Subject: Patrol robot for electricity substations

We supply inspection equipment to grid operators, through regional dealers who also do the servicing. They are asking for a wheeled patrol robot with a camera head that turns and tilts, to read meters and find hot joints without sending people into the yard. We expect to sell 100 a year and want to buy at no more than €18,000 each, cameras included, without heavy tooling costs at the start.

It travels standing in a van bay 900 mm long, 600 wide and 1,050 high, and two people lift it out, so 70 kg at most. In the yard it passes 600 mm gates, turns round in aisles 1.1 m wide without tearing up gravel, climbs 15° ramps and 40 mm steps, and reaches at least 1 m/s going forward. The lenses should be at least 750 mm above the ground, look all round, and reach from the ground to overhead lines. Customers add their own sensor to the head, up to 0.5 kg.

A shift is 8 hours on one charge, a third of it standing at meters, at an average of no more than 110 W. It works outdoors from −10 to 40 °C, to IP54. People may be in the yard: a touch at creeping speed must stop it before the contact turns hard, and it must not drive into an open cable trench.

It has to use our existing docks, which charge 25.6 V batteries at 29.2 V and 6 A. Two sprung tips, 8 mm across and 38 mm apart, stand 243 mm above the ground and reach up to 130 mm under the robot's tail. They land within 12 mm sideways and 18 mm in height.

Dealers have hand tools and a trolley jack. Changing a failed wheel drive should take them half an hour.

---

**1. Loads, taken at the 70 kg limit**

- Weight is 687 N, or 172 N a wheel.
- A 15° ramp pulls back with 687 × sin 15° = 178 N. On 140 mm wheel radius that is 25 N m, or 8.3 N m each if only three wheels grip.
- A 40 mm step puts the front pair's 343 N on a lever of √(140² − 100²) = 98 mm: 34 N m.
- For drops off a step I take three times the static load.

**2. Turning round in the aisle without scrubbing**

Skid steering is the cheapest layout. With friction of 0.8 and wheels 224 mm ahead of and behind the middle, turning on the spot meets 687 × 0.8 × 0.224 = 123 N m. At a half track of 212 mm the wheels must then supply 81 N m, over three times the ramp's demand, and they dig up the gravel. Steering only the front pair avoids that, but cannot turn the robot about its middle.

So all four wheels steer through ±90° and all four drive. Turned 50°, they roll round the robot's middle. Even the corners of its 492 × 810 mm rectangle stay within a 0.95 m circle.

Sprung legs would keep all wheels loaded but add joints and cost. The legs are rigid, and each drive is sized for three wheels gripping.

**3. Wheel drives that fit beside the wheel**

A direct hub motor would need 8.3 N m continuously. A 50 mm motor gives 0.48 N m, so it drives through a 25:1 planetary reducer: 0.48 × 25 × 0.88 = 10.6 N m, rated at 10, with 24 N m at peak. The reducer is rated at 25 N m. At 80 rpm the 280 mm tyre runs at 1.17 m/s.

Motor, brake and encoder lie in a barrel at the foot of the leg. The axle runs in two 6202 bearings 20 mm apart. A triple wheel load of 515 N and a side scrub of 0.8 × 343 = 274 N at the ground, with half the weight on one wheel, put (515 × 25.5 + 274 × 140) / 20 = 2.6 kN on the outer one, against roughly 3.7 kN static capacity.

**4. Steering that carries the leg**

On uneven ground two diagonal wheels can carry everything, 343 N each. A locked tyre then resists with about 343 N × 0.8 × 42 mm = 11.5 N m. The 42 mm is the 27 mm tyre offset plus some 15 mm for the contact patch. A 20:1 gearmotor and a 70:28 gear pair give 5 N m rated and 10 at peak, so the wheel has to roll as it steers, which leaves about 4 N m.

The kingpin runs in two 6005 bearings 35 mm apart. If both rear wheels push at peak, 343 N, and one front tyre meets a 40 mm kerb, the lower bearing sees about 3.0 kN against some 6.5 kN static. The hollow kingpin, bored 13 mm, passes the 5 mm motor cable and the 4 mm encoder cable, with a loop to twist.

**5. Energy low down, between the wheels**

Eight hours at 110 W is 880 Wh. A 25.6 V, 40 Ah lithium iron phosphate battery holds 1,024 Wh, of which 90 % lasts 8.4 h at that draw. At 9.1 kg it belongs low, so it stands in a belly 368 mm wide between tyres 374 mm apart. The belly's ends slope to let the wheels steer. A heater warms the cells on the charger only, which saves driving energy.

The charging contacts sit in a box under the rear bumper, 117 mm inside the robot's end.

**6. A camera head that holds itself up**

A pedestal, a 190 mm mast and a yoke put the lenses at 1,022 mm when level. Looking straight down they sink to 755 mm; without the mast it would be 565, where 750 is asked. The mast is a 100 mm tube between two rings. With it the robot's centre of mass lies an estimated 370 mm up, so it tips sideways only at about 30°.
 Servo gearboxes with brakes would cost more than the job needs. Both axes use the same drive: a NEMA 17 stepper, a 2:1 belt and a 50:1 worm. The worm's lead angle of 3.6° is self-locking, so the motors are off at rest; whether jolts on gravel let the head creep has to be tested.

The head, with its arms and tilt shaft, is estimated at 3.7 kg. With its centre taken 120 mm from the tilt axis and the customer's 0.5 kg at 167 mm, it needs 5.2 N m when horizontal, against 6 rated. A slip ring feeds the pan body. The head's 4 mm cable runs through the tilt shaft and one arm.

The customer's sensor stands between the two cameras, in a space 40 mm wide and 40 high. The camera tray has four M4 nuts for it, 28 × 40 mm apart. It looks through a 25 mm opening in the face plate, which a rubber plug shuts until then, and plugs into the sixth socket of the video server. Its front must then seal the opening against rain.

**7. People and open trenches**

Each bumper carries a foam safety edge with 20 mm of travel. Within 1 m of anything seen by the scanner or ultrasonic sensors, and always in reverse, speed stays under 0.15 m/s. Each brake gives 0.62 × 25 / 0.14 = 111 N at the ground, if its wheel carries enough load to grip. Braking shifts load to the leading pair, as the centre of mass lies 370 mm up and the axles 448 mm apart. Down a 15° ramp, with a grip of 0.65, the leading pair brakes with 222 N. The trailing pair keeps 332 − 285 × 370 / 448 = 97 N of load and brakes with 63. Of these 285 N the slope takes 178, so 107 N stop the robot. The edge trips in 4 mm, and 25 ms of delay takes 3.9. In the last 10 ms the motors are off and the brakes don't grip yet, so the slope adds 178 / 70 × 0.01 = 0.025 m/s. From 0.175 m/s braking takes 10: 17.9 mm. From a creeping speed of 0.2 m/s it would be 26.

Four distance sensors under the bumpers look down at 45° and meet the ground 380 mm ahead of where the leading wheels touch it. They are set to report drops of 50 mm, so a 40 mm step passes. Before a trench the motors brake at their peak, the leading pair with 343 N and the trailing pair with about 21. Down a 15° ramp 186 N of that remain, and a stop from full speed takes 1.17² × 70 / (2 × 186) = 0.26 m plus reaction. The controller still has to be made to refuse sideways and slanting travel, where no sensor looks.

**8. Making 100 a year**

The price rules out large moulds and press tools.

- **Body shell:** 3 mm ABS, vacuum-formed over one male tool. An injection mould this size would never pay. It needs draft and rounded edges.
- **Belly, bumpers, pedestal, frames:** 5052 sheet, laser-cut and bent with an inner radius of one thickness.
- **Legs, steering housings and lids, pan housing:** milled 6061, with bearing seats and pilots bored.
- **Kingpins, axles, worms:** turned 42CrMo4 with ground seats.
- **Mast:** 6061 tube welded between two rings, then faced and drilled.
- **Wheels:** sand-cast A356, with only tyre seat and hub machined.
- **Rear door, deck, charge box, bezel:** printed PA12, which needs no tool.
- **Leg covers, pan covers, head tub and lid:** moulded ASA, with walls of 2.5 to 2.7 mm. These are the injection moulds I accept, for repeatable sealing rims.
- **Bought:** motors, reducers, brakes, bearings, worm wheels, battery, servo drives, computer, cameras, scanner and safety relay.

**9. Assembly and service**

1. Screw belly, bumpers, service panel and charge box to the base plate.
2. Build and test four leg units and four steering units on the bench. Bolt the steering units to the plate, then each leg from below with four M5 screws. Add the wheels.
3. Fit battery, drives, pedestal, computer, scanner and harness.
4. Add side frames and the rails that bridge the battery bay. Lower the shell; fit side panels and rear door.
5. Build the pan-tilt unit, set the worm mesh, add its base, mast and deck plate, and screw it to the pedestal.
6. Fit arms, yoke and cameras; close the head, plug in the pan-tilt board, close its covers, prove the stop circuit and calibrate.

A failed wheel drive leaves with its leg: the wheel's six screws first, then the leg's four, and its cables. The battery comes out below, with the belly lowered on a jack and the wheels turned crosswise.

**10. Check against the brief**

- **Van bay and gates:** met; 810 × 492 mm for a bay of 900 × 600 and gates of 600, and 860 + 131 = 991 mm high, of 1,050, with the head looking straight down, as it must in the van. At the worst tilt it is 1,126 mm high. Steered wheels reach about 665 mm across, so it must pass gates with wheels straight.
- **Aisle:** met, 0.95 m of the 1.1. The wheels roll round, which should spare the gravel; a trial has to show it.
- **Mass:** to be weighed. The specification's 64 kg is reckoned from volumes.
- **Speed:** met forward, 1.17 m/s against 1.
- **Ramp:** met, 8.3 N m against 10.
- **Step:** the front motors' 48 N m exceeds 34; grip is to be tested.
- **Lens height and view:** met; 1,022 mm when level and 755 looking straight down, with pan ±180° and tilt ±90°.
- **Added sensor:** met; 5.2 N m against 6, with nuts, an opening and a socket of its own.
- **Shift and power:** about 105 W and 8.8 h estimated; to be tested, above all in the cold, as the heater is off on the round. If the cells then give less than 8 × 105 = 840 Wh, they need insulation or more capacity.
- **Temperature and IP54:** to be tested. The belly's filtered fan vents are the weak place, and so is the face plate's opening once a customer's sensor has taken the plug's place.
- **Touch stop:** met by calculation at the bumpers if grip reaches 0.65, with 17.9 mm of the edge's 20 down a 15° ramp. Braking presses both leading wheels down, so if only three wheels touch, the free one is a trailing one and the sum stands; that has to be tried. Missed at the flanks and wheels, which have no edge. No edge can ride on a wheel that rolls and steers, so each flank needs a safety-rated presence sensor that stops the robot before it touches anyone; whether it still lets the robot through the gates and round in the aisle has to be worked out.
- **Open trench:** to be tested ahead and astern; missed in curves and in turning on the spot, which swing the wheels outside their track, where no sensor looks. Each flank needs a downward sensor; its place, its view past the steered wheels and its input have to be worked out.
- **Dock:** met; contacts at 243 mm, 38 apart, 117 mm in, where the tips reach 130. At 35 × 46 mm they hold an 8 mm tip up to 13.5 mm off sideways and 19 in height, against 12 and 18. The dock's 6 A pass a 10 A fuse.
- **Wheel drive in half an hour:** to be timed.
- **Price:** not costed, and neither is the tooling: four injection moulds, the tyres' mould, the forming tool and the wheel pattern need quotes before release. Formed shell, sheet chassis, rigid legs and stepper worm drives serve it; the head's two moulds, at 100 pieces a year, work against it, and must give way to printing if the quotes are too high.

**11. To do next**

The model that follows has no sensors on its flanks yet.

1. Touch stop and trench: work out the flanks' presence and downward sensors, and try both stops on gravel. They hold up release.

design.py (build123d, millimetres) builds the pieces and their assembly, and ends with product, the parts list, where each made piece names the folder of its shop programs. Its other words: bodies: what moves as one, the first standing still; joins: how the copies of a body hold; joints: a tree, each at 0 in the pose drawn; flexible: thin and springy; couples: gears, screws, belts and cables; rolls: how it runs on the floor; cables: drawn only; order: each copy with the way it comes from, and how far; show: about six seconds of the product at work; along: threaded on before the wire is fixed; yearly: how many are made in a year; spec: the ratings, loads, sizes and flows of such a product; drives: what moves each axis; tools: tool points with their payload. Part 1 of 5:

FILE: design.py
"""Substation inspection robot: four steered and driven wheels, a laser scanner, and a camera head on a pan-tilt unit. +y is forward."""
import math
from functools import cache

from build123d import *


# ---------------------------------------------------------------- axes
WHEEL_D = 280
AXLE_Z = WHEEL_D / 2
HALF_BASE = 224
KINGPIN_X = 185
PAN_ANGLE = -16  # from straight back
TILT_ANGLE = 14  # upward
TILT_Z = 860

# ---------------------------------------------------------------- screws and holes
PITCH = {2.5: 0.45, 3: 0.5, 4: 0.7, 5: 0.8, 6: 1}
CORE = {2.5: 2.05, 3: 2.5, 4: 3.3, 5: 4.2, 6: 5}
CLEAR = {2.5: 2.9, 3: 3.4, 4: 4.5, 5: 5.5, 6: 6.6}
SUNK = 2.24  # ISO 10642 head, in diameters
CLINCH_HOLE = {4: 5.4, 5: 6.4}
DOWEL_HOLE = {4: 3.98, 5: 4.98}  # reamed, in the piece that an ISO 2338 m6 dowel is pressed into
TAPPING_D, TAPPING_PILOT = 2.9, 2.3
LEAD_IN, MOULD_DRAFT, END_FLOAT = 0.5, 1, 0.15
EDGE_BREAK = 0.3  # cut edges that a hand meets are chamfered, tumbled or brushed so far; it isn't drawn
GASKET_T, GASKET_GAP = 2, 1.3  # closed-cell foam, free and fitted
FOAM_T, FOAM_GAP = 3, 2  # the same, for the long seams of the chassis
BOTH = (-1, 1)
ON_FLOOR = (Align.CENTER, Align.CENTER, Align.MIN)
HANGING = (Align.CENTER, Align.CENTER, Align.MAX)
ALONG_X, HALF_TURN, FLIPPED = Rot(0, 90, 0), Rot(0, 0, 180), Rot(180, 0, 0)


def ring_of(d, count, start=0):
    """Points on a pitch circle."""
    return [(d / 2 * math.cos(a), d / 2 * math.sin(a)) for a in (math.radians(start + 360 * k / count) for k in range(count))]


def corners(x, y):
    return [(i * x, j * y) for j in BOTH for i in BOTH]


def mirrored(half):
    """A whole outline from its right half."""
    return [*half, *((-p[0], *p[1:]) for p in reversed(half) if p[0])]


def level(z, up=1):
    """A face at height z that looks up or down, with the piece's own x and y."""
    return lambda x, y: Location((x, y, z), (0 if up > 0 else 180, 0, 0))


def side(x, out=1):
    """A face across x that looks toward out, with the piece's own y and z."""
    return lambda y, z: Location((x, y, z), (0, 90 * out, 0))


def end(y, out=1):
    """A face across y that looks toward out, with the piece's own x and z."""
    return lambda x, z: Location((x, y, z), (-90 * out, 0, 0))


def on(plane):
    return lambda u, v: plane.location * Pos(u, v)


def spots(face, points):
    return [face(*p) for p in points]


def holes(face, points, d, depth, mouth=0):
    """Plain holes into a face; mouth is the diameter of a 90 degree countersink or lead-in."""
    with Locations(*spots(face, points)):
        Cylinder(d / 2, depth, align=HANGING, mode=Mode.SUBTRACT)
        if mouth:
            Cone(d / 2, mouth / 2, (mouth - d) / 2, align=HANGING, mode=Mode.SUBTRACT)


def tapped(face, points, m, depth, through=False):
    """Tapped holes; a blind one is drilled three pitches deeper."""
    holes(face, points, m, depth)
    if not through:
        holes(face, points, CORE[m], depth + 3 * PITCH[m])


def reamed(face, points, d, depth):
    """Blind holes for pins; the drill goes a little deeper than the reamer."""
    drill = round(d - 0.2, 1)
    holes(face, points, d, depth)
    holes(face, points, drill, depth + 0.5)
    with Locations(*(place * Pos(0, 0, -depth - 0.5) for place in spots(face, points))):
        Cone(0.1, drill / 2, 0.3 * drill, align=HANGING, mode=Mode.SUBTRACT)


def posts(face, points, d, height):
    with Locations(*spots(face, points)):
        Cylinder(d / 2, height, align=ON_FLOOR)


def drafted(face, points, d, height, mode=Mode.ADD):
    """Bosses or wells of a moulding: d on the face, and wider along the way that it looks."""
    with Locations(*spots(face, points)):
        Cone(d / 2, d / 2 + height * math.tan(math.radians(MOULD_DRAFT)), height, align=ON_FLOOR, mode=mode)


def block(x, y, z, mode=Mode.ADD):
    """A box between two x, two y and two z."""
    with Locations(tuple(sum(span) / 2 for span in (x, y, z))):
        Box(*(abs(b - a) for a, b in (x, y, z)), mode=mode)


def outline(points, plane=Plane.XY, radius=0):
    """A sketch through corners (u, v) or (u, v, corner radius)."""
    area = sum(a[0] * b[1] - b[0] * a[1] for a, b in zip(points, [*points[1:], points[0]]))
    with BuildSketch(plane) as sketch:
        Polygon(*(p[:2] for p in (points if area > 0 else points[::-1])), align=None)
        for p in points:
            if r := p[2] if len(p) > 2 else radius:
                fillet(sketch.vertices().sort_by_distance((*p[:2], 0))[0], r)
    return sketch.sketch


def broken(profile):
    """A turned profile of corners (diameter, z) or (diameter, z, chamfer), as (radius, z) with its chamfers cut."""
    points, out = [Vector(p[0] / 2, p[1]) for p in profile], []
    for k, p in enumerate(points):
        size = profile[k][2] if len(profile[k]) > 2 else 0
        out += [p + (q - p).normalized() * size for q in (points[k - 1], points[(k + 1) % len(points)])] if size else [p]
    return [(round(p.X, 4), round(p.Y, 4)) for p in out]


def turn(profile, mode=Mode.ADD):
    revolve(outline(broken(profile), Plane.XZ), Axis.Z, mode=mode)


def sleeve(bore, d, z0, z1, edge=0):
    return [(bore, z0, edge if bore else 0), (d, z0, edge), (d, z1, edge), (bore, z1, edge if bore else 0)]


def flange(plane, a, b, angle, shape, t):
    """Bends a flange from the edge a to b of a sheet that lies on plane, left of that edge; the inner radius is one thickness.
    shape runs along the bend from its middle, and outward from where the bend ends. Gives the flange's plane."""
    a, b = plane.from_local_coords(a), plane.from_local_coords(b)
    along, middle, half = (a - b).normalized(), (a + b) / 2, (a - b).length / 2
    hinge = Axis(middle + plane.z_dir * (2 * t if angle > 0 else -t), along * math.copysign(1, angle))
    root = Face(Wire.make_polygon([a, b, b + plane.z_dir * t, a + plane.z_dir * t]))
    revolve(root, hinge, abs(angle))
    face = Plane(hinge.position + (middle - hinge.position).rotate(Axis((0, 0, 0), hinge.direction), abs(angle)), along, plane.z_dir.rotate(Axis((0, 0, 0), hinge.direction), abs(angle)))
    extrude(outline([(half, 0), *shape, (-half, 0)], face), t, dir=face.z_dir)
    return face


def facing(heading, rise):
    h, r = math.radians(heading), math.radians(rise)
    return Vector(math.cos(h) * math.cos(r), math.sin(h) * math.cos(r), math.sin(r))


def facet_plane(facet):
    return Plane(facet[:3], z_dir=facing(*facet[3:]))


def both_sides(facets):
    return [*facets, *((-x, y, z, 180 - heading, rise) for x, y, z, heading, rise in facets if x)]


def faceted(facets, radius, inset=0, barrel=None):
    """A body with rounded edges between facets (x, y, z, heading, rise): a point of each and the way it faces.
    barrel (y, z, radius) curves it about an axis along x; inset gives the room inside a wall."""
    with BuildPart() as body:
        Box(2000, 2000, 2000)
        for facet in facets:
            split(bisect_by=facet_plane(facet).offset(-radius), keep=Keep.BOTTOM)
        if barrel:
            with Locations((0, *barrel[:2])):
                Cylinder(barrel[2] - radius, 2000, rotation=(0, 90, 0), mode=Mode.INTERSECT)
        offset(amount=radius - inset)
    return body.part


# ---------------------------------------------------------------- standard parts
CAP_HEAD = {2.5: (4.5, 2), 3: (5.5, 2.5), 4: (7, 3), 5: (8.5, 4), 6: (10, 5)}  # head, key
BUTTON_HEAD = {3: (5.7, 1.65, 2), 4: (7.6, 2.2, 2.5), 5: (9.5, 2.75, 3)}  # head, height, key
CLINCH_BODY = {4: 7.9, 5: 8.7}
BEARINGS = {"6005": (25, 47, 12), "6202": (15, 35, 11), "688": (8, 16, 5), "626": (6, 19, 6), "6003": (17, 35, 10), "7907": (35, 55, 10)}
SEAL_W = 7
KM2, KM5 = (15, 1, 25, 5), (25, 1.5, 38, 7)  # DIN 981 lock nuts: thread, pitch, outside, width
KEY_W, KEY_L, KEY_SEAT, KEY_HUB = 6, 16, 3.5, 2.8  # DIN 6885 A, with its depths in shaft and hub; one size down, for the hollow shafts
TIGHT, SNUG, SLIP, BOND = 0.01, 0.005, 0.03, 0.04  # on a diameter: a bearing's seat, that of a small one, a pilot, a bonded seat


def prism(sketch, z0, z1, mode=Mode.ADD):
    extrude(Pos(0, 0, z0) * sketch, z1 - z0, mode=mode)


def hexagon(flats):
    with BuildSketch() as sketch:
        RegularPolygon(flats / 2, 6, major_radius=False)
    return sketch.sketch


def d_shape(d, flat):
    """A round with one flat, that far from its middle."""
    with BuildSketch() as sketch:
        Circle(d / 2)
        split(bisect_by=Plane.YZ.offset(flat), keep=Keep.BOTTOM)
    return sketch.sketch


def slot(plane, length, width, angle=0):
    with BuildSketch(plane) as sketch:
        SlotOverall(length, width, rotation=angle)
    return sketch.sketch


def turned(profile):
    with BuildPart() as part:
        turn(profile)
    return part.part


def shank(m, length):
    return [(0, -length), (m, -length, 0.12 * m)]


def make_cap_screw(m, length):
    head, key = CAP_HEAD[m]
    with BuildPart() as screw:
        turn([*shank(m, length), (m, 0), (head, 0), (head, m, 0.1 * m), (0, m)])
        prism(hexagon(key), 0.45 * m, m, Mode.SUBTRACT)
    return screw.part


def make_button_screw(m, length):
    head, height, key = BUTTON_HEAD[m]
    with BuildPart() as screw:
        turn([*shank(m, length), (m, 0), (head, 0), (head, 0.15 * height), (0.8 * head, 0.65 * height), (0.5 * head, height), (0, height)])
        prism(hexagon(key), 0.3 * height, height, Mode.SUBTRACT)
    return screw.part


def make_sunk_screw(m, length):
    with BuildPart() as screw:
        turn([*shank(m, length), (m, -(SUNK - 1) * m / 2), (SUNK * m, 0), (0, 0)])
        prism(hexagon(BUTTON_HEAD[m][2]), -0.44 * m, 0, Mode.SUBTRACT)
    return screw.part


def make_set_screw(m, length):
    with BuildPart() as screw:
        turn([*shank(m, length), (m, 0), (0, 0)])
        prism(hexagon(m / 2), -0.5 * m, 0, Mode.SUBTRACT)
    return screw.part


def make_tapping_screw(length):
    with BuildPart() as screw:
        turn([(0, -length), (0.6, -length), (TAPPING_D, 2.3 - length), (TAPPING_D, 0), (5.5, 0), (5.5, 2.4, 0.9), (0, 2.4)])
        for x, y in ((1.4, 0.3), (0.3, 1.4)):
            block((-x, x), (-y, y), (1.1, 2.4), Mode.SUBTRACT)
    return screw.part


def make_clinch_nut(m):
    return turned([(m, -0.9), (CLINCH_HOLE[m], -0.9), (CLINCH_HOLE[m], 0), (CLINCH_BODY[m], 0), (CLINCH_BODY[m], 2), (m, 2)])


def make_dowel(d, length):
    return turned(sleeve(0, d, 0, length, 0.3))


def make_inner_ring(size):
    bore, d, width = BEARINGS[size]
    return turned([(bore, 0, 0.3), (bore + 0.32 * (d - bore), 0), (bore + 0.32 * (d - bore), width), (bore, width, 0.3)])


def make_outer_ring(size):
    """The outer ring with its shields."""
    bore, d, width = BEARINGS[size]
    shield, land = bore + 0.32 * (d - bore) + 0.4, d - 0.32 * (d - bore)
    return turned([(shield, 0.3), (land, 0.3), (land, 0), (d, 0, 0.3), (d, width, 0.3), (land, width), (land, width - 0.3), (shield, width - 0.3)])


def make_seal(shaft, d):
    """DIN 3760 lip seal, open toward +z."""
    return turned([(shaft + 1, 0), (d, 0, 0.3), (d, SEAL_W, 0.5), (d - 3, SEAL_W), (d - 3, 2), (shaft + 4, 2), (shaft + 4, 6), (shaft + 1, 6), (shaft, 5), (shaft, 4)])


def make_lock_nut(size):
    thread, _, d, width = size
    with BuildPart() as nut:
        turn([(thread, 0), (thread + 6.5, 0), (d, 1.5), (d, width, 0.4), (thread, width)])
        with PolarLocations(d / 2, 4):
            Box(4, 4.5, 3 * width, mode=Mode.SUBTRACT)
    return nut.part


def make_key():
    with BuildPart() as key:
        extrude(slot(Plane.YZ, KEY_L, KEY_W, 90), KEY_W)
    return key.part


def key_seat(d, z):
    extrude(slot(Plane((d / 2 - KEY_SEAT, 0, z), (0, 1, 0), (1, 0, 0)), KEY_L, KEY_W - 2 * TIGHT, 90), KEY_W, mode=Mode.SUBTRACT)


def keyway(d, z0, z1, width=KEY_W, depth=KEY_HUB):
    block((0, d / 2 + depth), (-(width + SLIP) / 2, (width + SLIP) / 2), (z0, z1), Mode.SUBTRACT)


def teeth(module, count, backlash, plane=Plane.XY):
    """Involute teeth of 20 degrees, one of them on +x."""
    pitch, pressure = module * count / 2, math.radians(20)
    base, root, tip = pitch * math.cos(pressure), pitch - 1.25 * module, pitch + module
    involute = lambda a: math.tan(a) - a
    half = lambda r: (math.pi * module / 2 - backlash) / (2 * pitch) + involute(pressure) - involute(math.acos(min(base / r, 1)))
    at = lambda r, a: (r * math.cos(a), r * math.sin(a))
    edges, step = [], 2 * math.pi / count
    for a in (k * step for k in range(count)):
        rising, falling = ([at(r, a + s * half(r)) for r in (root, pitch, tip)] for s in BOTH)
        for points in (rising, (rising[2], at(tip, a), falling[2]), falling[::-1], (falling[0], at(root, a + step / 2), at(root, a + step - half(root)))):
            edges.append(Edge.make_three_point_arc(*points))
    return plane * Face(Wire(edges))


# ---------------------------------------------------------------- shell
SHELL_WALL, SHELL_Z = 3, 303
SHELL_END_Y, SHELL_END_Z = 272, 340  # beyond this y the rim rises over the bumpers
SKIRT = (0, 0, 270, 0, -90)  # the forming tool runs on below the rim
DRAFT = 3
SIDE = (201, 0, 306, 0, DRAFT)
ROOF = (0, 0, 496, 90, 84)
BACK = (40, 290, 349)  # the curve of the rear: y and z of its axis, radius
HULL = both_sides([SIDE, ROOF, (194, 0, 479, 21, 74), (0, 212, 470, 90, 8), (170, -303, 306, -30, 12), SKIRT])
CHEEK = [(64, 240, 420, 166, 16), (180, 200, 400, 0, 5), (100, 290, 335, 90, 14), (74, 268, 413, 130, 12), (100, 250, 463, 90, 62), (100, 150, 400, -90, 5), (100, 200, 468, 0, 90), SKIRT]
BAND = [(234, 224, 303, 0, 3), (200, 136, 303, -40, 3), (234, 245, 303, 17, 3), (222, 286, 303, 52, 3), (190, 306, 303, 90, 3), (156, 306, 303, 150, 3), (125, 200, 303, 180, 3), (200, 224, 364, 0, 90), SKIRT]
TOWER = [(226, 224, 362, 0, 3), (196, 144, 362, -42, 3), (226, 240, 362, 20, 3), (214, 278, 362, 55, 3), (190, 296, 362, 90, 5), (100, 224, 362, 180, 3), (170, 140, 362, -90, 3), (170, 145, 462, -90, 26),
         (223, 224, 426, 0, 14), (214, 224, 461, 0, 64), (222, 182, 424, -45, 25), (222, 254, 426, 50, 28), (170, 282, 440, 90, 36), (140, 224, 495, 0, 90), (150, 290, 400, 140, 10), (135, 224, 495, 180, 35), SKIRT]
NOSE_Z, SCANNER_Y = 418, 282
NOSE_CHEEK = (42, 366, 335, 55, 5)
NOSE = both_sides([(0, 366, 335, 90, 3), NOSE_CHEEK, (90, 330, 335, 20, 12), (0, 364, 385, 90, 32), (0, SCANNER_Y, NOSE_Z, 0, 90), (0, 150, 335, -90, 3), (120, 200, 335, 0, 10), SKIRT])
LAMP_Y, LAMP_Z, LAMP_H = -223, 520, 13
WHIP_X, WHIP_Y, WHIP_Z = 113, -272, 411
ROOF_OPENING = (88, 108)  # half sizes
SIDE_OPENING = [(-96, 335), (96, 335), (96, 405), (70, 432), (-70, 447), (-96, 425)]  # y, z
DOOR_CUT = 40  # the door's opening is cut from this far above the level
SIDE_SCREWS = [(115, 351), (93, 447), (-83, 467), (-115, 351)]  # y, z
DOOR_OPENING = (68, 458)  # half width, top
SCANNER_D, PANEL_HOLE, WHIP_HOLE, SONAR_HOLE, SIDE_HOLE = 103, 22.5, 10.5, 12.5, 5
SONAR_SPOT = (62, 366)  # x, z


def on_facet(facet, **known):
    """The point of a facet that has two given coordinates."""
    normal, free = facing(*facet[3:]), next(a for a in "xyz" if a not in known)
    point = Vector(*(known.get(a, 0) for a in "xyz"))
    way = Vector(*(a == free for a in "xyz"))
    return point + way * ((Vector(facet[:3]) - point).dot(normal) / way.dot(normal))


def side_places(points, s, lift=0):
    """Places on the right (1) or left (-1) flank that look outward."""
    flank = both_sides([SIDE])[s < 0]
    return [Plane(on_facet(flank, y=y, z=z), (0, s, 0), facing(*flank[3:])).offset(lift).location for y, z in points]


def sonar_places():
    x, z = SONAR_SPOT
    return [Plane(on_facet(f, x=math.copysign(x, f[0]), z=z), z_dir=facing(*f[3:])).location for f in both_sides([NOSE_CHEEK])]


def seat(d, z, inset, drop):
    """A drafted boss with a flat top and a rounded edge, which grows out of a sloping wall."""
    r = d / 2 - inset
    return outline([(0, z - drop), (r + (drop - inset) * math.tan(math.radians(4)), z - drop), (r, z - inset, 6 - inset), (0, z - inset)], Plane.XZ)


@cache
def shell_form(inset):
    """The shell's outside, or with inset the tool that it is formed on."""
    with BuildPart() as scoop:
        revolve(outline([(0, WHIP_Z - inset), (19 + inset, WHIP_Z - inset, 3 + inset), (24 + inset, WHIP_Z + 110), (0, WHIP_Z + 110)], Plane.XZ), Axis.Z)
    with BuildPart() as ledge:
        revolve(seat(44, WHIP_Z, inset, 90), Axis.Z)
    with BuildPart() as boss:
        revolve(seat(64, LAMP_Z, inset, 70), Axis.Z)
    with BuildPart() as towers:
        add(faceted(TOWER, 7, inset))
        add(faceted(BAND, 6, inset))
        mirror(about=Plane.XZ)
        add(faceted(CHEEK, 8, inset))
        mirror(about=Plane.YZ)
    with BuildPart() as form:
        add(faceted(HULL, 10, inset, BACK))
        for s in BOTH:
            with Locations((s * WHIP_X, WHIP_Y)):
                add(scoop.part, mode=Mode.SUBTRACT)
            back = form.faces().filter_by(GeomType.CYLINDER).sort_by(SortBy.AREA)[-1]
            fillet(back.inner_wires().sort_by(Axis.X)[-1].edges(), 4 - inset)
        add(towers.part)
        add(faceted(NOSE, 10, inset))
        with Locations((0, LAMP_Y)):
            add(boss.part)
        with Locations(*((s * WHIP_X, WHIP_Y) for s in BOTH)):
            add(ledge.part)
    return form.part


def on_back(z, out=0):
    """y of the shell's rear at a height."""
    return BACK[0] - math.sqrt((BACK[2] + out) ** 2 - (z - BACK[1]) ** 2)


def side_cut(s):
    """The plane of a side opening, square to the far towers, on which the shell lies to be trimmed."""
    normal = facing(90 - 90 * s, -DRAFT)
    return Plane((s * SIDE[0], 0, SIDE[2]), (0, s, 0), normal), [(s * y, z - SIDE[2]) for y, z in SIDE_OPENING]


def door_cut():
    width, top = DOOR_OPENING
    return Plane((0, on_back(top), top), (1, 0, 0), facing(-90, DOOR_CUT)), mirrored([(width, -160), (width, 0)])


def make_shell():
    with BuildPart() as shell:
        add(shell_form(0))
        add(shell_form(SHELL_WALL), mode=Mode.SUBTRACT)
        split(bisect_by=Plane.XY.offset(SHELL_Z))
        for s in BOTH:
            block((-300, 300), (s * SHELL_END_Y, s * 400), (SHELL_Z - 1, SHELL_END_Z), Mode.SUBTRACT)
        for plane, shape in (side_cut(-1), side_cut(1), door_cut()):
            extrude(outline(shape, plane, 10), 50, both=True, mode=Mode.SUBTRACT)
        extrude(outline(mirrored([(ROOF_OPENING[0], -ROOF_OPENING[1]), ROOF_OPENING]), Plane.XY.offset(ROOF[2]), 10), 25, both=True, mode=Mode.SUBTRACT)
        holes(level(NOSE_Z + 1), [(0, SCANNER_Y)], SCANNER_D + 3, 12)
        holes(level(LAMP_Z), [(0, LAMP_Y)], PANEL_HOLE, 8)
        holes(level(WHIP_Z), [(s * WHIP_X, WHIP_Y) for s in BOTH], WHIP_HOLE, 8)
        for places, d in ((sonar_places(), SONAR_HOLE), (side_places(SIDE_SCREWS, -1) + side_places(SIDE_SCREWS, 1), SIDE_HOLE)):
            with Locations(*places):
                Cylinder(d / 2, 12, mode=Mode.SUBTRACT)
    return shell.part


# ---------------------------------------------------------------- panels, door and deck; in the shell's coordinates
PANEL_T = 2
SIDE_PANEL = [(132, 307, 3), (132, 426, 8), (96, 460, 8), (-86, 480, 8), (-122, 456, 8), (-132, 307, 3)]  # y, z, radius
SIDE_SEAL = [(115, 326), (115, 424), *SIDE_SCREWS[1:3], (-115, 440), (-115, 326)]  # y, z: the middle of the panel's gasket, round the opening and through the screws
SIDE_SEAL_W, SIDE_SEAL_EAR, PANEL_SPACER_D, SIDE_LAND = 5, 15, 8, 2  # spacers in the gasket's ears set its squeeze; the frame backs the shell up to the opening
DOOR_RISE, COVER_T, DOOR_SEAL_GAP = 8, 2.5, 2.1
DOOR = both_sides([(89, -300, 339, 0, 6), (0, -262, 474, -90, 78), (0, -200, 339, 90, 3), (0, 0, 300, 0, -90)])
DOOR_SCREWS, DOOR_POST_Y = [(s * 61, 349) for s in BOTH], -250  # x, z
PUCK_Y, PUCK_Z, PUCK_D = -293, 399, 40
STOP_X, STOP_Z = 50, 401
DECK_Z, DECK_T = 525, 4
DECK_LEDGE, DECK_GASKET_T, CORNER_SEAL_T = DECK_Z - DECK_T - 2, 3, 4.5  # both foams are squeezed by a third
DECK = both_sides([(0, 0, DECK_Z, 0, 90), (0, 136, DECK_Z, 90, 42), (78, 136, DECK_Z, 45, 42), (93, 120, DECK_Z, 4, 32), (0, -177, DECK_Z, -90, 25), (112, -160, DECK_Z, -45, 35), (0, 0, 440, 0, -90)])
DECK_PLATE = mirrored([(94, -172), (107.5, -158), (89, 117), (75, 131)])
DECK_CORNER, DECK_SCREWS = 6, corners(68, 80)


def flank_points(points):
    """(y, z) of the right flank, in its own plane."""
    return [(p[0], (p[1] - SIDE[2]) / math.cos(math.radians(DRAFT)), *p[2:]) for p in points]


def flank_plane(s):
    """The outside of a flank; its x is the robot's y and its y runs up, so that it looks out of the right flank and into the left."""
    return Plane((s * SIDE[0], 0, SIDE[2]), (0, 1, 0), facing(0, s * DRAFT))


def make_side_panel():
    with BuildPart() as panel:
        extrude(outline(flank_points(SIDE_PANEL)), PANEL_T)
        holes(level(PANEL_T), flank_points(SIDE_SCREWS), CLEAR[4], PANEL_T)
    return panel.part


def stop_place(out=0):
    """The stop button's seat, square to the door."""
    y = on_back(STOP_Z, DOOR_RISE + 1)
    return Plane((STOP_X, y, STOP_Z), (1, 0, 0), (0, y - BACK[0], STOP_Z - BACK[1])).offset(out)


def door_band(near, far, low, high):
    """A band between two distances from the door's opening, and two heights over the shell."""
    (plane, _), (y, z, radius), half = door_cut(), BACK, DOOR_OPENING[0]
    with BuildPart() as band:
        for grow, mode in ((far, Mode.ADD), (near, Mode.SUBTRACT)):
            extrude(outline(mirrored([(half + grow, -160, 0), (half + grow, grow, 10 + grow)]), plane), 70, both=True, mode=mode)
        with Locations((0, y, z)):
            Cylinder(radius + high, 300, rotation=(0, 90, 0), mode=Mode.INTERSECT)
            Cylinder(radius + low, 300, rotation=(0, 90, 0), mode=Mode.SUBTRACT)
    return band.part


def make_rear_door():
    y, z, radius = BACK
    seat_r = PUCK_D / 2 + 2
    with BuildPart() as room:
        add(faceted(DOOR, 7, COVER_T, (y, z, radius + DOOR_RISE)))
    with BuildPart() as door:
        add(faceted(DOOR, 7, 0, (y, z, radius + DOOR_RISE)))
        with Locations((0, PUCK_Y, PUCK_Z)):
            Cone(8, seat_r, 38, align=HANGING)
        add(room.part, mode=Mode.SUBTRACT)
        add(door_band(1.5, 3.5, DOOR_SEAL_GAP, DOOR_RISE - COVER_T + 0.5))  # sealing rib
        with Locations((0, y, z)):
            Cylinder(radius + 0.2, 300, rotation=(0, 90, 0), mode=Mode.SUBTRACT)
        with BuildPart():
            posts(level(PUCK_Z - 4), [(0, PUCK_Y)], 2 * (seat_r + COVER_T), 72)
            add(faceted(DOOR, 7, 1, (y, z, radius + DOOR_RISE)), mode=Mode.INTERSECT)
        holes(level(PUCK_Z + 100), [(0, PUCK_Y)], 2 * seat_r, 100)
        posts(level(PUCK_Z - 4), [(0, PUCK_Y)], 2 * seat_r - 6, 4)
        holes(level(PUCK_Z - 4), [(0, PUCK_Y)], 20, 14)
        holes(level(PUCK_Z), [(0, PUCK_Y)], WHIP_HOLE, 5)
        posts(on(stop_place(-5)), [(0, 0)], 35, 5)
        holes(on(stop_place()), [(0, 0)], PANEL_HOLE, 6)
        for x, height in DOOR_SCREWS:
            posts(end(DOOR_POST_Y, -1), [(x, height)], 12, DOOR_POST_Y - on_back(height, DOOR_RISE - 1.5))
            extrude(outline([(edge, v) for v, s in ((height, 1), (height + 25, -1)) for edge in (on_back(v, DOOR_RISE - 1.5), DOOR_POST_Y)[::s]], Plane.YZ.offset(x)), 1.5, both=True)
        holes(end(DOOR_POST_Y), DOOR_SCREWS, CLEAR[4], 6)
        holes(end(DOOR_POST_Y - 6), DOOR_SCREWS, 8, 80)
        holes(level(LAMP_Z), [(0, LAMP_Y)], 72, 50)  # clears the lamp's boss
        split(bisect_by=Plane.XY.offset(SHELL_END_Z))
    return door.part


def make_deck():
    with BuildPart() as deck:
        add(faceted(DECK, 5))
        add(faceted([(0, 0, DECK_LEDGE, 0, 90), *DECK[1:]], 5, 3), mode=Mode.SUBTRACT)
        split(bisect_by=facet_plane(ROOF))
        plate = outline(DECK_PLATE, radius=DECK_CORNER)
        prism(offset(plate, 0.3, mode=Mode.PRIVATE), DECK_LEDGE, DECK_Z + 1, Mode.SUBTRACT)
        prism(offset(plate, -5.5, mode=Mode.PRIVATE), DECK_Z - 12, DECK_Z, Mode.SUBTRACT)
    return deck.part


def frame_of(shape, outer, inner, z0, z1):
    """A flat frame between two distances inside an outline."""
    with BuildPart() as frame:
        prism(offset(shape, -outer, mode=Mode.PRIVATE), z0, z1)
        prism(offset(shape, -inner, mode=Mode.PRIVATE), z0, z1, Mode.SUBTRACT)
    return frame.part


def make_deck_gasket():
    return frame_of(outline(DECK_PLATE, radius=DECK_CORNER), 0.2, 5.2, DECK_LEDGE, DECK_LEDGE + DECK_GASKET_T)


def make_side_gasket():
    """It lies between the panel and the outside of the shell, and closes round the opening and each screw."""
    screws = flank_points(SIDE_SCREWS)
    with BuildPart() as gasket:
        add(frame_of(outline(flank_points(SIDE_SEAL), radius=8), -SIDE_SEAL_W / 2, SIDE_SEAL_W / 2, 0, FOAM_T))
        posts(level(0), screws, SIDE_SEAL_EAR, FOAM_T)
        holes(level(FOAM_T), screws, PANEL_SPACER_D, FOAM_T)
    return gasket.part


def make_gutter():
    """A soft strip on the shell, round the opening: a rib of the door presses on it, and it leads rain past."""
    with BuildPart() as strip:
        add(door_band(0.5, 4.5, 0, FOAM_T))
        split(bisect_by=Plane.XY.offset(SHELL_END_Z + FOAM_T - FOAM_GAP))
    return strip.part


def make_front_rim_gasket():
    """Lies on the bumper, under the shell's rim."""
    rim = Pos(0, 0, -SHELL_END_Z) * section(shell_form(0), Plane.XY.offset(SHELL_END_Z))
    with BuildPart() as gasket:
        add(frame_of(rim, -1, 6, 0, FOAM_T))
        block((-300, 300), (SHELL_END_Y, 400), (0, FOAM_T), Mode.INTERSECT)
    return gasket.part


def make_rear_rim_gasket():
    """The same at the rear, and wider under the door."""
    y, door = on_back(SHELL_END_Z) - 1, DOOR[0][0] + 1
    half = [(door, y - DOOR_RISE, 6), (door, y, 1), (196, y, 6), (220.5, -286.5, 6), (224.5, -SHELL_END_Y), (217, -SHELL_END_Y), (214, -282, 2), (193, y + 8, 2)]
    with BuildPart() as gasket:
        extrude(outline(mirrored(half)), FOAM_T)
    return gasket.part


def make_deck_plate():
    with BuildPart() as plate:
        extrude(outline(DECK_PLATE, radius=DECK_CORNER), -DECK_T)
        holes(level(0), DECK_SCREWS, CLEAR[5], DECK_T, SUNK * 5)
        holes(level(0), BASE_SCREWS, CLEAR[5], DECK_T)
        holes(level(0), [(0, 0)], CABLE_HOLE, DECK_T)
    return plate.part


def panel_part(thread, length, head):
    """A part for a panel hole: its threaded body below z = 0, and the profile of what shows."""
    return turned([(0, -length), (thread, -length, 0.5), (thread, 0), *head])


def make_panel_nut(thread, flats, height):
    with BuildPart() as nut:
        extrude(hexagon(flats), height)
        holes(level(height), [(0, 0)], thread, height)
    return nut.part


def domed(d, z0, z1, radius):
    with BuildPart() as dome:
        revolve(outline([(0, z0), (d / 2, z0), (d / 2, z1, radius), (0, z1)], Plane.XZ), Axis.Z)
    return dome.part


def make_stop_button():
    with BuildPart() as button:
        add(panel_part(22, 36, [(28, 0), (28, 5, 1), (19, 5), (19, 12), (0, 12)]))
        add(domed(31, 11, 23, 6))
    return button.part


def make_lamp():
    with BuildPart() as lamp:
        add(panel_part(22, 18, [(50, 0), (50, 3), (0, 3)]))
        add(domed(48, 3, LAMP_H, 9.5))
    return lamp.part


def make_puck_antenna():
    with BuildPart() as puck:
        add(panel_part(10, 12, [(PUCK_D - 2, 0), (PUCK_D - 2, 1), (0, 1)]))
        add(domed(PUCK_D, 1, 16, 6))
    return puck.part


def make_whip_mount():
    with BuildPart() as mount:
        add(panel_part(10, 14, [(24, 0), (24, 3, 1), (16, 3), (16, 24, 1), (0, 24)]))
        prism(hexagon(19), 3, 11)
    return mount.part


def make_whip():
    return turned([(0, 24), (17, 24, 1), (17, 36, 1), (12, 40), (7, 73), (2.5, 76), (2.5, 168), (6, 171), (6, 189), (2.5, 192), (2.5, 234), (5, 236), (5, 246, 1), (0, 246)])


def make_sonar():
    return panel_part(12, 26, [(20, 0), (20, 3, 1), (0, 3)])


# ---------------------------------------------------------------- steering; origin on the kingpin at the top of the base plate, +x outward
PLATE_Z, PLATE_T = 312, 8
SPIGOT_D, SPIGOT_Z = 60, -10
HOUSING_H, LID_T, CHAMBER_Z = 30, 15, 13
LID_TOP = HOUSING_H + LID_T
BOLT_SEAT = LID_TOP - 3
HOUSING_PLAN = [(41, -45, 28), (41, 45, 28), (-52, 45, 12), (-76, 18, 10), (-76, -18, 10), (-52, -45, 12)]
STEER_BOLTS = [(20, -37), (20, 37), (-42, -36), (-42, 36)]
STEER_DOWELS = [(-26, -38), (-26, 38)]
KING_BORE, KING_D, KING_W = BEARINGS["6005"]
KING_SEAT, LOWER_BEARING_Z, UPPER_BEARING_Z, RING_SHOULDER = KING_D - TIGHT, -2, LID_TOP - KING_W, 41
STEER_MODULE, GEAR_TEETH, PINION_TEETH, BACKLASH = 1, 70, 28, 0.08
GEAR_D, PINION_D = (STEER_MODULE * (n + 2) for n in (GEAR_TEETH, PINION_TEETH))
PINION_X = -STEER_MODULE * (GEAR_TEETH + PINION_TEETH) / 2
GEAR_FACE, PINION_FACE = (15, 27), (14, 28)
GEAR_MIDDLE = sum(GEAR_FACE) / 2
STOP_R, STOP_ANGLE, STOP_PIN, STOP_HOLE, STOP_SEAT = 29, 98, 5, 4.97, 8.5
STEER_RANGE = 90
SWITCHES = [ring_of(2 * STOP_R, 1, s * (STOP_ANGLE - 1))[0] for s in BOTH]  # inductive, set 0.5 over the pin: its edge trips them between 91 and 95 degrees, past the range and short of the stop
SWITCH_PITCH, SWITCH_L, SWITCH_DEPTH = 0.5, 25, 10
ENCODER_SCREWS = [p for p in ring_of(2 * STOP_R, 4, 45) if p[0] > 0]
GEARMOTOR_Z, GEARHEAD_D, GEARHEAD_TOP, GEARMOTOR_PILOT, GEARMOTOR_SHAFT, GEARMOTOR_D, GEARMOTOR_TOP = 36, 42, 89, 25, 10, 57, 144
GEARMOTOR_SCREWS = ring_of(35, 4, 45)
LEG_TOP, FLANGE_T, FLANGE_D, KING_LAND, KING_TOP, KING_STUB = -12, 6, 58, 30, 66, 20
FLANGE_SCREWS, FLANGE_DOWEL = [ring_of(45, 1, s * a)[0] for s in BOTH for a in (35, 77)], [(22, 0)]  # from under the leg's neck, which overhangs outward
KING_THREAD, ENCODER_Z, COLLAR_D, COLLAR_SCREW_Z = (46.5, 53), (55, 61), 27.6, 63.5
KING_SLIDE = KING_BORE - TIGHT  # gear and upper bearing slide on, and the lock nut clamps them
KINGPIN = [(13, LEG_TOP - FLANGE_T, 5), (FLANGE_D - SLIP, LEG_TOP - FLANGE_T, LEAD_IN), (FLANGE_D - SLIP, LEG_TOP, LEAD_IN), (KING_LAND, LEG_TOP), (KING_LAND, LOWER_BEARING_Z, LEAD_IN),
           (KING_BORE + TIGHT, LOWER_BEARING_Z), (KING_BORE + TIGHT, LOWER_BEARING_Z + KING_W), (KING_SLIDE, LOWER_BEARING_Z + KING_W), (KING_SLIDE, KING_THREAD[0] - 3, 0.3),
           (22.5, KING_THREAD[0] - 3), (22.5, KING_THREAD[0]), (KM5[0], KING_THREAD[0]), (KM5[0], KING_THREAD[1], 1),
           (KING_STUB - SLIP, KING_THREAD[1]), (KING_STUB - SLIP, KING_TOP, LEAD_IN), (13, KING_TOP, 1)]
GEAR_BORE, GEAR_HUB = KING_BORE + SLIP, 30  # the two collars only space the bearings' inner rings, and the keyway runs right through their wall
GEAR_BLANK = [(GEAR_BORE, LOWER_BEARING_Z + KING_W, LEAD_IN), (GEAR_HUB, LOWER_BEARING_Z + KING_W), (GEAR_HUB, GEAR_FACE[0]), (GEAR_D, GEAR_FACE[0], 0.4), (GEAR_D, GEAR_FACE[1], 0.4),
              (GEAR_HUB, GEAR_FACE[1]), (GEAR_HUB, UPPER_BEARING_Z), (GEAR_BORE, UPPER_BEARING_Z, LEAD_IN)]
PINION_BLANK = sleeve(GEARMOTOR_SHAFT, PINION_D, *PINION_FACE, 0.4)
PINION_KEY = (3, 1.4)  # DIN 6885: width, depth in the hub


def make_steering_housing():
    with BuildPart() as housing:
        extrude(outline(HOUSING_PLAN), HOUSING_H)
        turn([(0, SPIGOT_Z), (SPIGOT_D - SLIP, SPIGOT_Z), (SPIGOT_D - SLIP, 0), (0, 0)])
        holes(level(SPIGOT_Z, -1), [(0, 0)], KING_SEAT, LOWER_BEARING_Z + KING_W - SPIGOT_Z, KING_D + 2 * LEAD_IN)
        holes(level(HOUSING_H), [(0, 0)], RING_SHOULDER, HOUSING_H)
        with BuildSketch(Plane.XY.offset(CHAMBER_Z)):
            Circle(GEAR_D / 2 + 1.5)
            with Locations((PINION_X, 0)):
                Circle(PINION_D / 2 + 5)
        extrude(amount=HOUSING_H, mode=Mode.SUBTRACT)
        holes(level(HOUSING_H), STEER_BOLTS, CLEAR[6], HOUSING_H)
        holes(level(HOUSING_H), STEER_DOWELS, DOWEL_HOLE[5], HOUSING_H)
    return housing.part


def make_steering_lid():
    with BuildPart() as lid:
        prism(outline(HOUSING_PLAN), HOUSING_H, LID_TOP)
        holes(level(LID_TOP), [(0, 0)], KING_SEAT, KING_W, KING_D + 2 * LEAD_IN)
        holes(level(LID_TOP), [(0, 0)], RING_SHOULDER, LID_T)
        holes(level(LID_TOP), [(PINION_X, 0)], GEARHEAD_D + 1, LID_TOP - GEARMOTOR_Z)
        holes(level(LID_TOP), [(PINION_X, 0)], GEARMOTOR_PILOT, LID_T)
        holes(level(HOUSING_H, -1), [(PINION_X + x, y) for x, y in GEARMOTOR_SCREWS], CLEAR[4], LID_T, SUNK * 4)
        with BuildSketch(Plane.XY.offset(HOUSING_H)):
            SlotArc(CenterArc((0, 0), STOP_R, -STOP_ANGLE + 2, 2 * STOP_ANGLE - 4, mode=Mode.PRIVATE), STOP_PIN + 2)
        extrude(amount=5, mode=Mode.SUBTRACT)
        holes(level(LID_TOP), STEER_BOLTS, CLEAR[6], LID_T)
        holes(level(LID_TOP), STEER_BOLTS, 11, LID_TOP - BOLT_SEAT)
        holes(level(LID_TOP), STEER_DOWELS, 5.02, LID_T)
        tapped(level(LID_TOP), SWITCHES, 5, LID_T - 4, through=True)
        tapped(level(LID_TOP), ENCODER_SCREWS, 3, LID_T - 4, through=True)
    return lid.part


def make_kingpin():
    with BuildPart() as pin:
        turn(KINGPIN)
        key_seat(KING_BORE, GEAR_MIDDLE)
        tapped(level(LEG_TOP), FLANGE_SCREWS, 5, FLANGE_T, through=True)
        holes(level(LEG_TOP), FLANGE_DOWEL, 4.02, FLANGE_T)
    return pin.part


def make_steering_gear():
    with BuildPart() as gear:
        turn(GEAR_BLANK)
        extrude(teeth(STEER_MODULE, GEAR_TEETH, BACKLASH), LID_TOP, mode=Mode.INTERSECT)
        keyway(KING_BORE, 0, LID_TOP)
        holes(level(GEAR_FACE[1]), [(STOP_R, 0)], STOP_HOLE, GEAR_FACE[1])
        holes(level(GEAR_FACE[1]), ring_of(47, 8)[1:], 11, GEAR_FACE[1])
    return gear.part


def make_steering_pinion():
    with BuildPart() as pinion:
        turn(PINION_BLANK)
        extrude(teeth(STEER_MODULE, PINION_TEETH, BACKLASH), LID_TOP, mode=Mode.INTERSECT)
        keyway(GEARMOTOR_SHAFT, 0, LID_TOP, *PINION_KEY)
    return pinion.part


def make_gearmotor():
    with BuildPart() as case:
        turn([(GEARMOTOR_SHAFT + 0.4, GEARMOTOR_Z - 2), (GEARMOTOR_PILOT - SLIP, GEARMOTOR_Z - 2, 0.3), (GEARMOTOR_PILOT - SLIP, GEARMOTOR_Z), (GEARHEAD_D, GEARMOTOR_Z, 0.5), (GEARHEAD_D, GEARHEAD_TOP),
              (GEARMOTOR_D, GEARHEAD_TOP, 1), (GEARMOTOR_D, GEARMOTOR_TOP, 2), (0, GEARMOTOR_TOP), (0, 60), (GEARMOTOR_SHAFT + 0.4, 60)])
        holes(level(GEARMOTOR_Z, -1), GEARMOTOR_SCREWS, 4, 8)
    return case.part


def make_gearmotor_shaft():
    with BuildPart() as shaft:
        turn(sleeve(0, GEARMOTOR_SHAFT - SLIP, PINION_FACE[0], 59.8, 0.4))
        block((0, GEARMOTOR_SHAFT / 2 + 1.2), (-PINION_KEY[0] / 2, PINION_KEY[0] / 2), (PINION_FACE[0] + 1, PINION_FACE[1] - 1))
    return shaft.part


def make_steering_encoder():
    with BuildPart() as case:
        turn([(40, LID_TOP), (44, LID_TOP), (44, ENCODER_Z[1], 1), (COLLAR_D + 0.4, ENCODER_Z[1]), (COLLAR_D + 0.4, ENCODER_Z[0]), (40, ENCODER_Z[0])])
        for x, y in ENCODER_SCREWS:
            extrude(slot(Plane((0.9 * x, 0.9 * y, LID_TOP), (x, y, 0), (0, 0, 1)), 12, 7), 3)
        holes(level(LID_TOP + 3), ENCODER_SCREWS, CLEAR[3], 3)
    return case.part


def make_steering_encoder_ring():
    with BuildPart() as ring:
        turn(sleeve(KING_STUB, COLLAR_D, ENCODER_Z[0], KING_TOP, 0.3))
        holes(side(COLLAR_D / 2), [(0, COLLAR_SCREW_Z)], 3, COLLAR_D / 2)
    return ring.part


def make_limit_switch():
    with BuildPart() as switch:
        turn(sleeve(0, 5, 0, SWITCH_L, 0.3))
        prism(hexagon(7), SWITCH_DEPTH, SWITCH_DEPTH + 2.5)
    return switch.part


# ---------------------------------------------------------------- leg; origin under the kingpin at the axle's height, +x outward
LEG_W, LEG_IN, LEG_OUT, NECK_T = 84, -25, -9, 12
LEG_H = PLATE_Z + LEG_TOP - AXLE_Z
LEG_RIB = (-4, 139)  # its face and its foot; rib and neck stand 8 off the tyre
SCRAPER_GAP, SCRAPER_BORE, SCRAPER_T, SCRAPER_LIP, SCRAPER_H = 2, 60, 3, 4, 18  # off the tyre; round the kingpin's screws
SCRAPER_SCREWS = [ring_of(69, 1, a)[0] for a in (-60, 0, 60)]
CARRIER_PILOT, CARRIER_SCREWS = 64, ring_of(74, 4, 45)
COVER_IN, COVER_KNEE, COVER_TOP_IN, COVER_TOP, COVER_WALL = -108, 38, -52, LEG_H - NECK_T - 0.5, 2.5
COVER_WELLS, COVER_FOOT, COVER_SEAT = [(s * y, z) for y, z in ((27, 42), (26, 112)) for s in BOTH], (0, -37.5), LEG_IN - 3
COVER_SCREWS = [*COVER_WELLS, COVER_FOOT]
COVER_TOP_EDGE = 4  # outside radius round the cover's top, under the neck; one wall less inside
GATE_ROOM = 0.6  # the gasket ends so far under the cover's top, clear of the gate's scar
LEG_POCKET, CABLE_WELL, CABLE_WELL_DEPTH = (19, 46, 142), (-23, -6), 19  # half width, foot and top; from and to in x
RELEASE, RELEASE_HOLE = (-21, 21), 10  # y and z of the brake's hand release


def leg_outline(x, top, inset=0):
    with BuildSketch(Plane.YZ.offset(x)) as sketch:
        Circle(LEG_W / 2 - inset)
        Rectangle(LEG_W - 2 * inset, top - inset, align=(Align.CENTER, Align.MIN))
    return sketch.sketch


def make_leg():
    with BuildPart() as leg:
        extrude(leg_outline(LEG_IN, LEG_H - NECK_T), LEG_OUT - LEG_IN)
        with BuildSketch(Plane.XY.offset(LEG_H - NECK_T)) as neck:
            Circle(LEG_W / 2)
            Rectangle(-LEG_IN, LEG_W, align=(Align.MAX, Align.CENTER))
            fillet([v for v in neck.vertices() if abs(v.X - LEG_IN) < 0.01 and abs(v.Y) < LEG_W / 2 - 1], 8.5)
        extrude(amount=NECK_T)
        block((LEG_OUT, LEG_RIB[0]), (-LEG_W / 2, LEG_W / 2), (LEG_RIB[1], LEG_H - NECK_T))
        holes(side(LEG_IN, -1), [(0, 0)], CARRIER_PILOT, LEG_OUT - LEG_IN)
        holes(side(LEG_OUT), [(0, 0)], CARRIER_PILOT, 1, CARRIER_PILOT + 2 * LEAD_IN)
        tapped(side(LEG_IN, -1), CARRIER_SCREWS, 4, LEG_OUT - LEG_IN, through=True)
        tapped(side(LEG_IN, -1), COVER_SCREWS, 3, 9)
        extrude(outline(mirrored([(LEG_POCKET[0], z) for z in LEG_POCKET[1:]]), Plane.YZ.offset(LEG_IN), 9), 11, mode=Mode.SUBTRACT)
        holes(level(LEG_H), [(0, 0)], FLANGE_D, FLANGE_T, FLANGE_D + 2 * LEAD_IN)
        extrude(slot(Plane(((CABLE_WELL[0] + 7) / 2, 0, LEG_H)), 7 - CABLE_WELL[0], 14), 2 - NECK_T, mode=Mode.SUBTRACT)  # the cables' way from the kingpin, whose flange shuts it, to the pocket under the cover
        extrude(slot(Plane((sum(CABLE_WELL) / 2, 0, LEG_H)), CABLE_WELL[1] - CABLE_WELL[0], 14), -CABLE_WELL_DEPTH, mode=Mode.SUBTRACT)
        holes(level(LEG_H - NECK_T, -1), FLANGE_SCREWS, CLEAR[5], NECK_T, SUNK * 5)
        holes(level(LEG_H - FLANGE_T), FLANGE_DOWEL, DOWEL_HOLE[4], NECK_T)
        tapped(level(LEG_H - NECK_T, -1), SCRAPER_SCREWS, 3, 6)
    return leg.part


def make_scraper():
    """A lip under the neck's rim that follows the tread: it ploughs stones, ice and mud off it in both directions, and keeps fingers out."""
    top, lip, gap = LEG_H - NECK_T, LEG_W - 2 * SCRAPER_LIP, SCRAPER_GAP
    tyre = [(TYRE_IN - gap, 0), *((x, WHEEL_D / 2 + gap, TYRE_SHOULDER + gap) for x in (TYRE_IN - gap, TYRE_OUT + gap)), (TYRE_OUT + gap, 0)]
    with BuildPart() as scraper:
        turn([(SCRAPER_BORE, top), (SCRAPER_BORE, top - SCRAPER_T), (lip, top - SCRAPER_T), (lip, top - SCRAPER_H), (LEG_W, top - SCRAPER_H), (LEG_W, top)])
        split(bisect_by=Plane.YZ.offset(LEG_RIB[0] + 0.3))
        revolve(outline(tyre), Axis.X, mode=Mode.SUBTRACT)
        holes(level(top - SCRAPER_T, -1), SCRAPER_SCREWS, CLEAR[3], SCRAPER_T, SUNK * 3)
    return scraper.part


def leg_cover_form(inset):
    top = COVER_TOP
    lean = inset * math.tan(math.atan2(COVER_TOP_IN - COVER_IN, top - COVER_KNEE) / 2)
    with BuildPart() as form:
        extrude(leg_outline(LEG_IN, top, inset), LEG_IN - COVER_IN - inset, dir=(-1, 0, 0), taper=MOULD_DRAFT)
        extrude(outline([(0, -LEG_W), (0, top), (COVER_TOP_IN + 1.15 * inset, top), (COVER_IN + inset, COVER_KNEE - lean, 40 - inset), (COVER_IN + inset, -LEG_W)], Plane.XZ), LEG_W, both=True, mode=Mode.INTERSECT)
        fillet([e for e in form.edges() if e.bounding_box().max.X < COVER_TOP_IN + 5 and (abs(e.center().Y) > 1 or e.center().Z < -1)], 12 - inset)
        fillet(form.faces().sort_by(Axis.Z)[-1].edges().sort_by(Axis.X)[:-1], COVER_TOP_EDGE - inset)
    return form.part

def leg_cover_wells(x=COVER_SEAT, d=7):
    """The wells of the screws, from x inward; the one under the motor is a flute, open downward."""
    drafted(side(x, -1), COVER_WELLS, d, -COVER_IN, Mode.SUBTRACT)
    flute = slot(Plane((x, 0, COVER_FOOT[1] - 6), (0, 0, 1), (-1, 0, 0)), 12 + d - 0.5, d - 0.5)
    extrude(flute, -COVER_IN, taper=-MOULD_DRAFT, mode=Mode.SUBTRACT)


def make_leg_cover():
    with BuildPart() as cover:
        add(leg_cover_form(0))
        with BuildPart(mode=Mode.SUBTRACT):
            add(leg_cover_form(COVER_WALL))
            leg_cover_wells(LEG_IN, 10.5)
        leg_cover_wells()
        posts(side(LEG_IN), COVER_WELLS, 8, GASKET_GAP)  # stops that set the gasket's squeeze
        posts(side(LEG_IN), [COVER_FOOT], 5.4, GASKET_GAP)
        holes(side(COVER_IN, -1), [RELEASE], RELEASE_HOLE, COVER_WALL + 1)
        holes(side(LEG_IN + GASKET_GAP), COVER_SCREWS, CLEAR[3], LEG_IN + GASKET_GAP - COVER_SEAT)
    return cover.part


def make_leg_gasket():
    with BuildPart() as gasket:
        extrude(leg_outline(LEG_IN, COVER_TOP - GATE_ROOM), -GASKET_T)
        fillet(gasket.edges().filter_by(Axis.X).group_by(Axis.Z)[-1], COVER_TOP_EDGE)
        extrude(leg_outline(LEG_IN, COVER_TOP, 3.5), -GASKET_T, mode=Mode.SUBTRACT)
        extrude(slot(Plane((LEG_IN, *COVER_FOOT), (0, 1, 0), (1, 0, 0)), 13, 8.8), -GASKET_T)
        holes(side(LEG_IN), [COVER_FOOT], 5.6, GASKET_T)
    return gasket.part


def make_release_plug():
    return turned([(0, -COVER_WALL - 0.5), (RELEASE_HOLE + 0.4, -COVER_WALL - 0.5, 0.4), (RELEASE_HOLE + 0.4, 0), (RELEASE_HOLE + 3, 0), (RELEASE_HOLE + 3, 1, 0.6), (0, 1)])


# ---------------------------------------------------------------- wheel drive; along z, outward from the kingpin
AXLE_D, WHEEL_BEARING_D, WHEEL_BEARING_W = BEARINGS["6202"]
WHEEL_BEARINGS = (-4, 16)
AXLE_SHOULDER, AXLE_LAND, WHEEL_SEAL_D = WHEEL_BEARINGS[1] + WHEEL_BEARING_W, 20, 30
REDUCER_Z, MOTOR_Z, SHIELD_Z, BRAKE_Z, BRAKE_END, DRIVE_D = -13, -43, -76, -82, -96, 62
CARRIER_FACE = -3
CARRIER = [(WHEEL_BEARING_D - TIGHT, REDUCER_Z, LEAD_IN), (CARRIER_PILOT - SLIP, REDUCER_Z, LEAD_IN), (CARRIER_PILOT - SLIP, LEG_OUT), (LEG_W, LEG_OUT, 0.3), (LEG_W, CARRIER_FACE, LEAD_IN), (46, CARRIER_FACE),
           (46, 35, 1), (WHEEL_SEAL_D, 35, LEAD_IN), (WHEEL_SEAL_D, AXLE_SHOULDER), (WHEEL_BEARING_D - TIGHT, AXLE_SHOULDER)]
REDUCER_SCREWS, MOTOR_BOLTS = ring_of(55, 3), ring_of(56, 3)
HUB_Z, HUB_PILOT, WHEEL_SCREWS = 45, 30, ring_of(62, 6, 30)
AXLE_END, AXLE_TAIL, AXLE_HEX, AXLE_THREAD = -28, 13.6, 12, (-11, -5)  # the hexagon's six flanks bear 78 MPa at the peak of 24 N m
HEX_PLAY = 0.1  # across the flats, in the reducer's socket
AXLE = [(0, AXLE_END), (AXLE_TAIL, AXLE_END, 1), (AXLE_TAIL, AXLE_THREAD[0]), (KM2[0], AXLE_THREAD[0], LEAD_IN), (KM2[0], AXLE_THREAD[1]), (13.4, AXLE_THREAD[1]), (13.4, AXLE_THREAD[1] + 2),
        (AXLE_D + TIGHT, AXLE_THREAD[1] + 2, 0.3), (AXLE_D + TIGHT, AXLE_SHOULDER), (AXLE_LAND, AXLE_SHOULDER, LEAD_IN), (AXLE_LAND, HUB_Z - 8), (72, HUB_Z - 8, LEAD_IN), (72, HUB_Z, LEAD_IN),
        (HUB_PILOT - SLIP, HUB_Z), (HUB_PILOT - SLIP, HUB_Z + 4, LEAD_IN), (0, HUB_Z + 4)]
SPACER_Z = (WHEEL_BEARINGS[0] + WHEEL_BEARING_W, WHEEL_BEARINGS[1])
INNER_SPACER, OUTER_SPACER = sleeve(AXLE_D + 0.2, 19.5, *SPACER_Z, 0.3), sleeve(30, WHEEL_BEARING_D - 0.2, *SPACER_Z, 0.3)
ROTOR_JOURNAL, ROTOR_BEARING_D, ROTOR_BEARING_W = BEARINGS["688"]
ROTOR_SEAT, WAVE_GAP, WAVE_H = ROTOR_BEARING_D + TIGHT, 0.5, 0.8  # the rotor slides in and out with both its bearings on; a wave washer, fitted and free, preloads them with 20 N
ROTOR_BEARINGS, STACK, STATOR_D, ROTOR_BORE, MOTOR_PILOT = (-80, -50), (-69, -55), 50, 20, 30
MOTOR_HOUSING = [(STATOR_D + BOND, SHIELD_Z, LEAD_IN), (DRIVE_D, SHIELD_Z, 0.3), (DRIVE_D, MOTOR_Z, 0.3), (MOTOR_PILOT - SLIP, MOTOR_Z), (MOTOR_PILOT - SLIP, MOTOR_Z + 1.8, 0.3), (13.5, MOTOR_Z + 1.8),
                 (13.5, ROTOR_BEARINGS[1] + ROTOR_BEARING_W), (ROTOR_SEAT, ROTOR_BEARINGS[1] + ROTOR_BEARING_W), (ROTOR_SEAT, ROTOR_BEARINGS[1], 0.3), (47, ROTOR_BEARINGS[1]), (47, STACK[1]), (STATOR_D + BOND, STACK[1])]
END_SHIELD = [(13.5, BRAKE_Z), (DRIVE_D, BRAKE_Z, 0.3), (DRIVE_D, SHIELD_Z, 0.3), (STATOR_D, SHIELD_Z), (STATOR_D, SHIELD_Z + 2, 0.3), (ROTOR_SEAT, SHIELD_Z + 2, 0.3), (ROTOR_SEAT, ROTOR_BEARINGS[0] - WAVE_GAP),
              (13.5, ROTOR_BEARINGS[0] - WAVE_GAP)]
ROTOR_END, ROTOR_TIP, SUN_BORE, SUN_FLAT, BRAKE_BORE, BRAKE_FLAT, MAGNET, MAGNET_STEM = -95.5, -33, 6, 2.5, 7.5, 3.2, (6, 2.5), (4, 3)
ROTOR_SHAFT = [(0, ROTOR_END), (BRAKE_BORE - SLIP, ROTOR_END, 0.3), (BRAKE_BORE - SLIP, ROTOR_BEARINGS[0] - 1), (ROTOR_JOURNAL + SNUG, ROTOR_BEARINGS[0] - 1, 0.2), (ROTOR_JOURNAL + SNUG, ROTOR_BEARINGS[0] + ROTOR_BEARING_W),
               (10.4, ROTOR_BEARINGS[0] + ROTOR_BEARING_W), (10.4, STACK[0] - 1), (ROTOR_BORE - BOND, STACK[0] - 1, LEAD_IN), (ROTOR_BORE - BOND, STACK[1] + 1), (23, STACK[1] + 1), (23, STACK[1] + 3), (10.4, STACK[1] + 3),
               (10.4, ROTOR_BEARINGS[1]), (ROTOR_JOURNAL + SNUG, ROTOR_BEARINGS[1]), (ROTOR_JOURNAL + SNUG, ROTOR_BEARINGS[1] + 6, 0.3), (SUN_BORE - SLIP, ROTOR_BEARINGS[1] + 6), (SUN_BORE - SLIP, ROTOR_TIP, 0.3), (0, ROTOR_TIP)]
WHEEL_RATIO = 25
BOARD_T, SPACER_H = 1.6, 5
SENSOR_BOARD, SENSOR_SCREWS = (34, 38), [(0, -15), (0, 15)]


def make_bearing_carrier():
    with BuildPart() as carrier:
        turn(CARRIER)
        holes(level(CARRIER_FACE), CARRIER_SCREWS, CLEAR[4], CARRIER_FACE - LEG_OUT)
        holes(level(CARRIER_FACE), REDUCER_SCREWS, CLEAR[4], CARRIER_FACE - REDUCER_Z)
    return carrier.part


def make_axle():
    with BuildPart() as axle:
        turn(AXLE)
        with BuildSketch(Plane.XY.offset(AXLE_END)):
            Circle(AXLE_D)
            RegularPolygon((AXLE_HEX - HEX_PLAY) / 2, 6, major_radius=False, mode=Mode.SUBTRACT)
        extrude(amount=AXLE_THREAD[0] - 1 - AXLE_END, mode=Mode.SUBTRACT)
        tapped(level(HUB_Z), WHEEL_SCREWS, 5, 8, through=True)
        holes(level(HUB_Z), REDUCER_SCREWS, 8, 8)  # the way to the reducer's screws
    return axle.part


def make_inner_spacer():
    return turned(INNER_SPACER)


def make_outer_spacer():
    return turned(OUTER_SPACER)
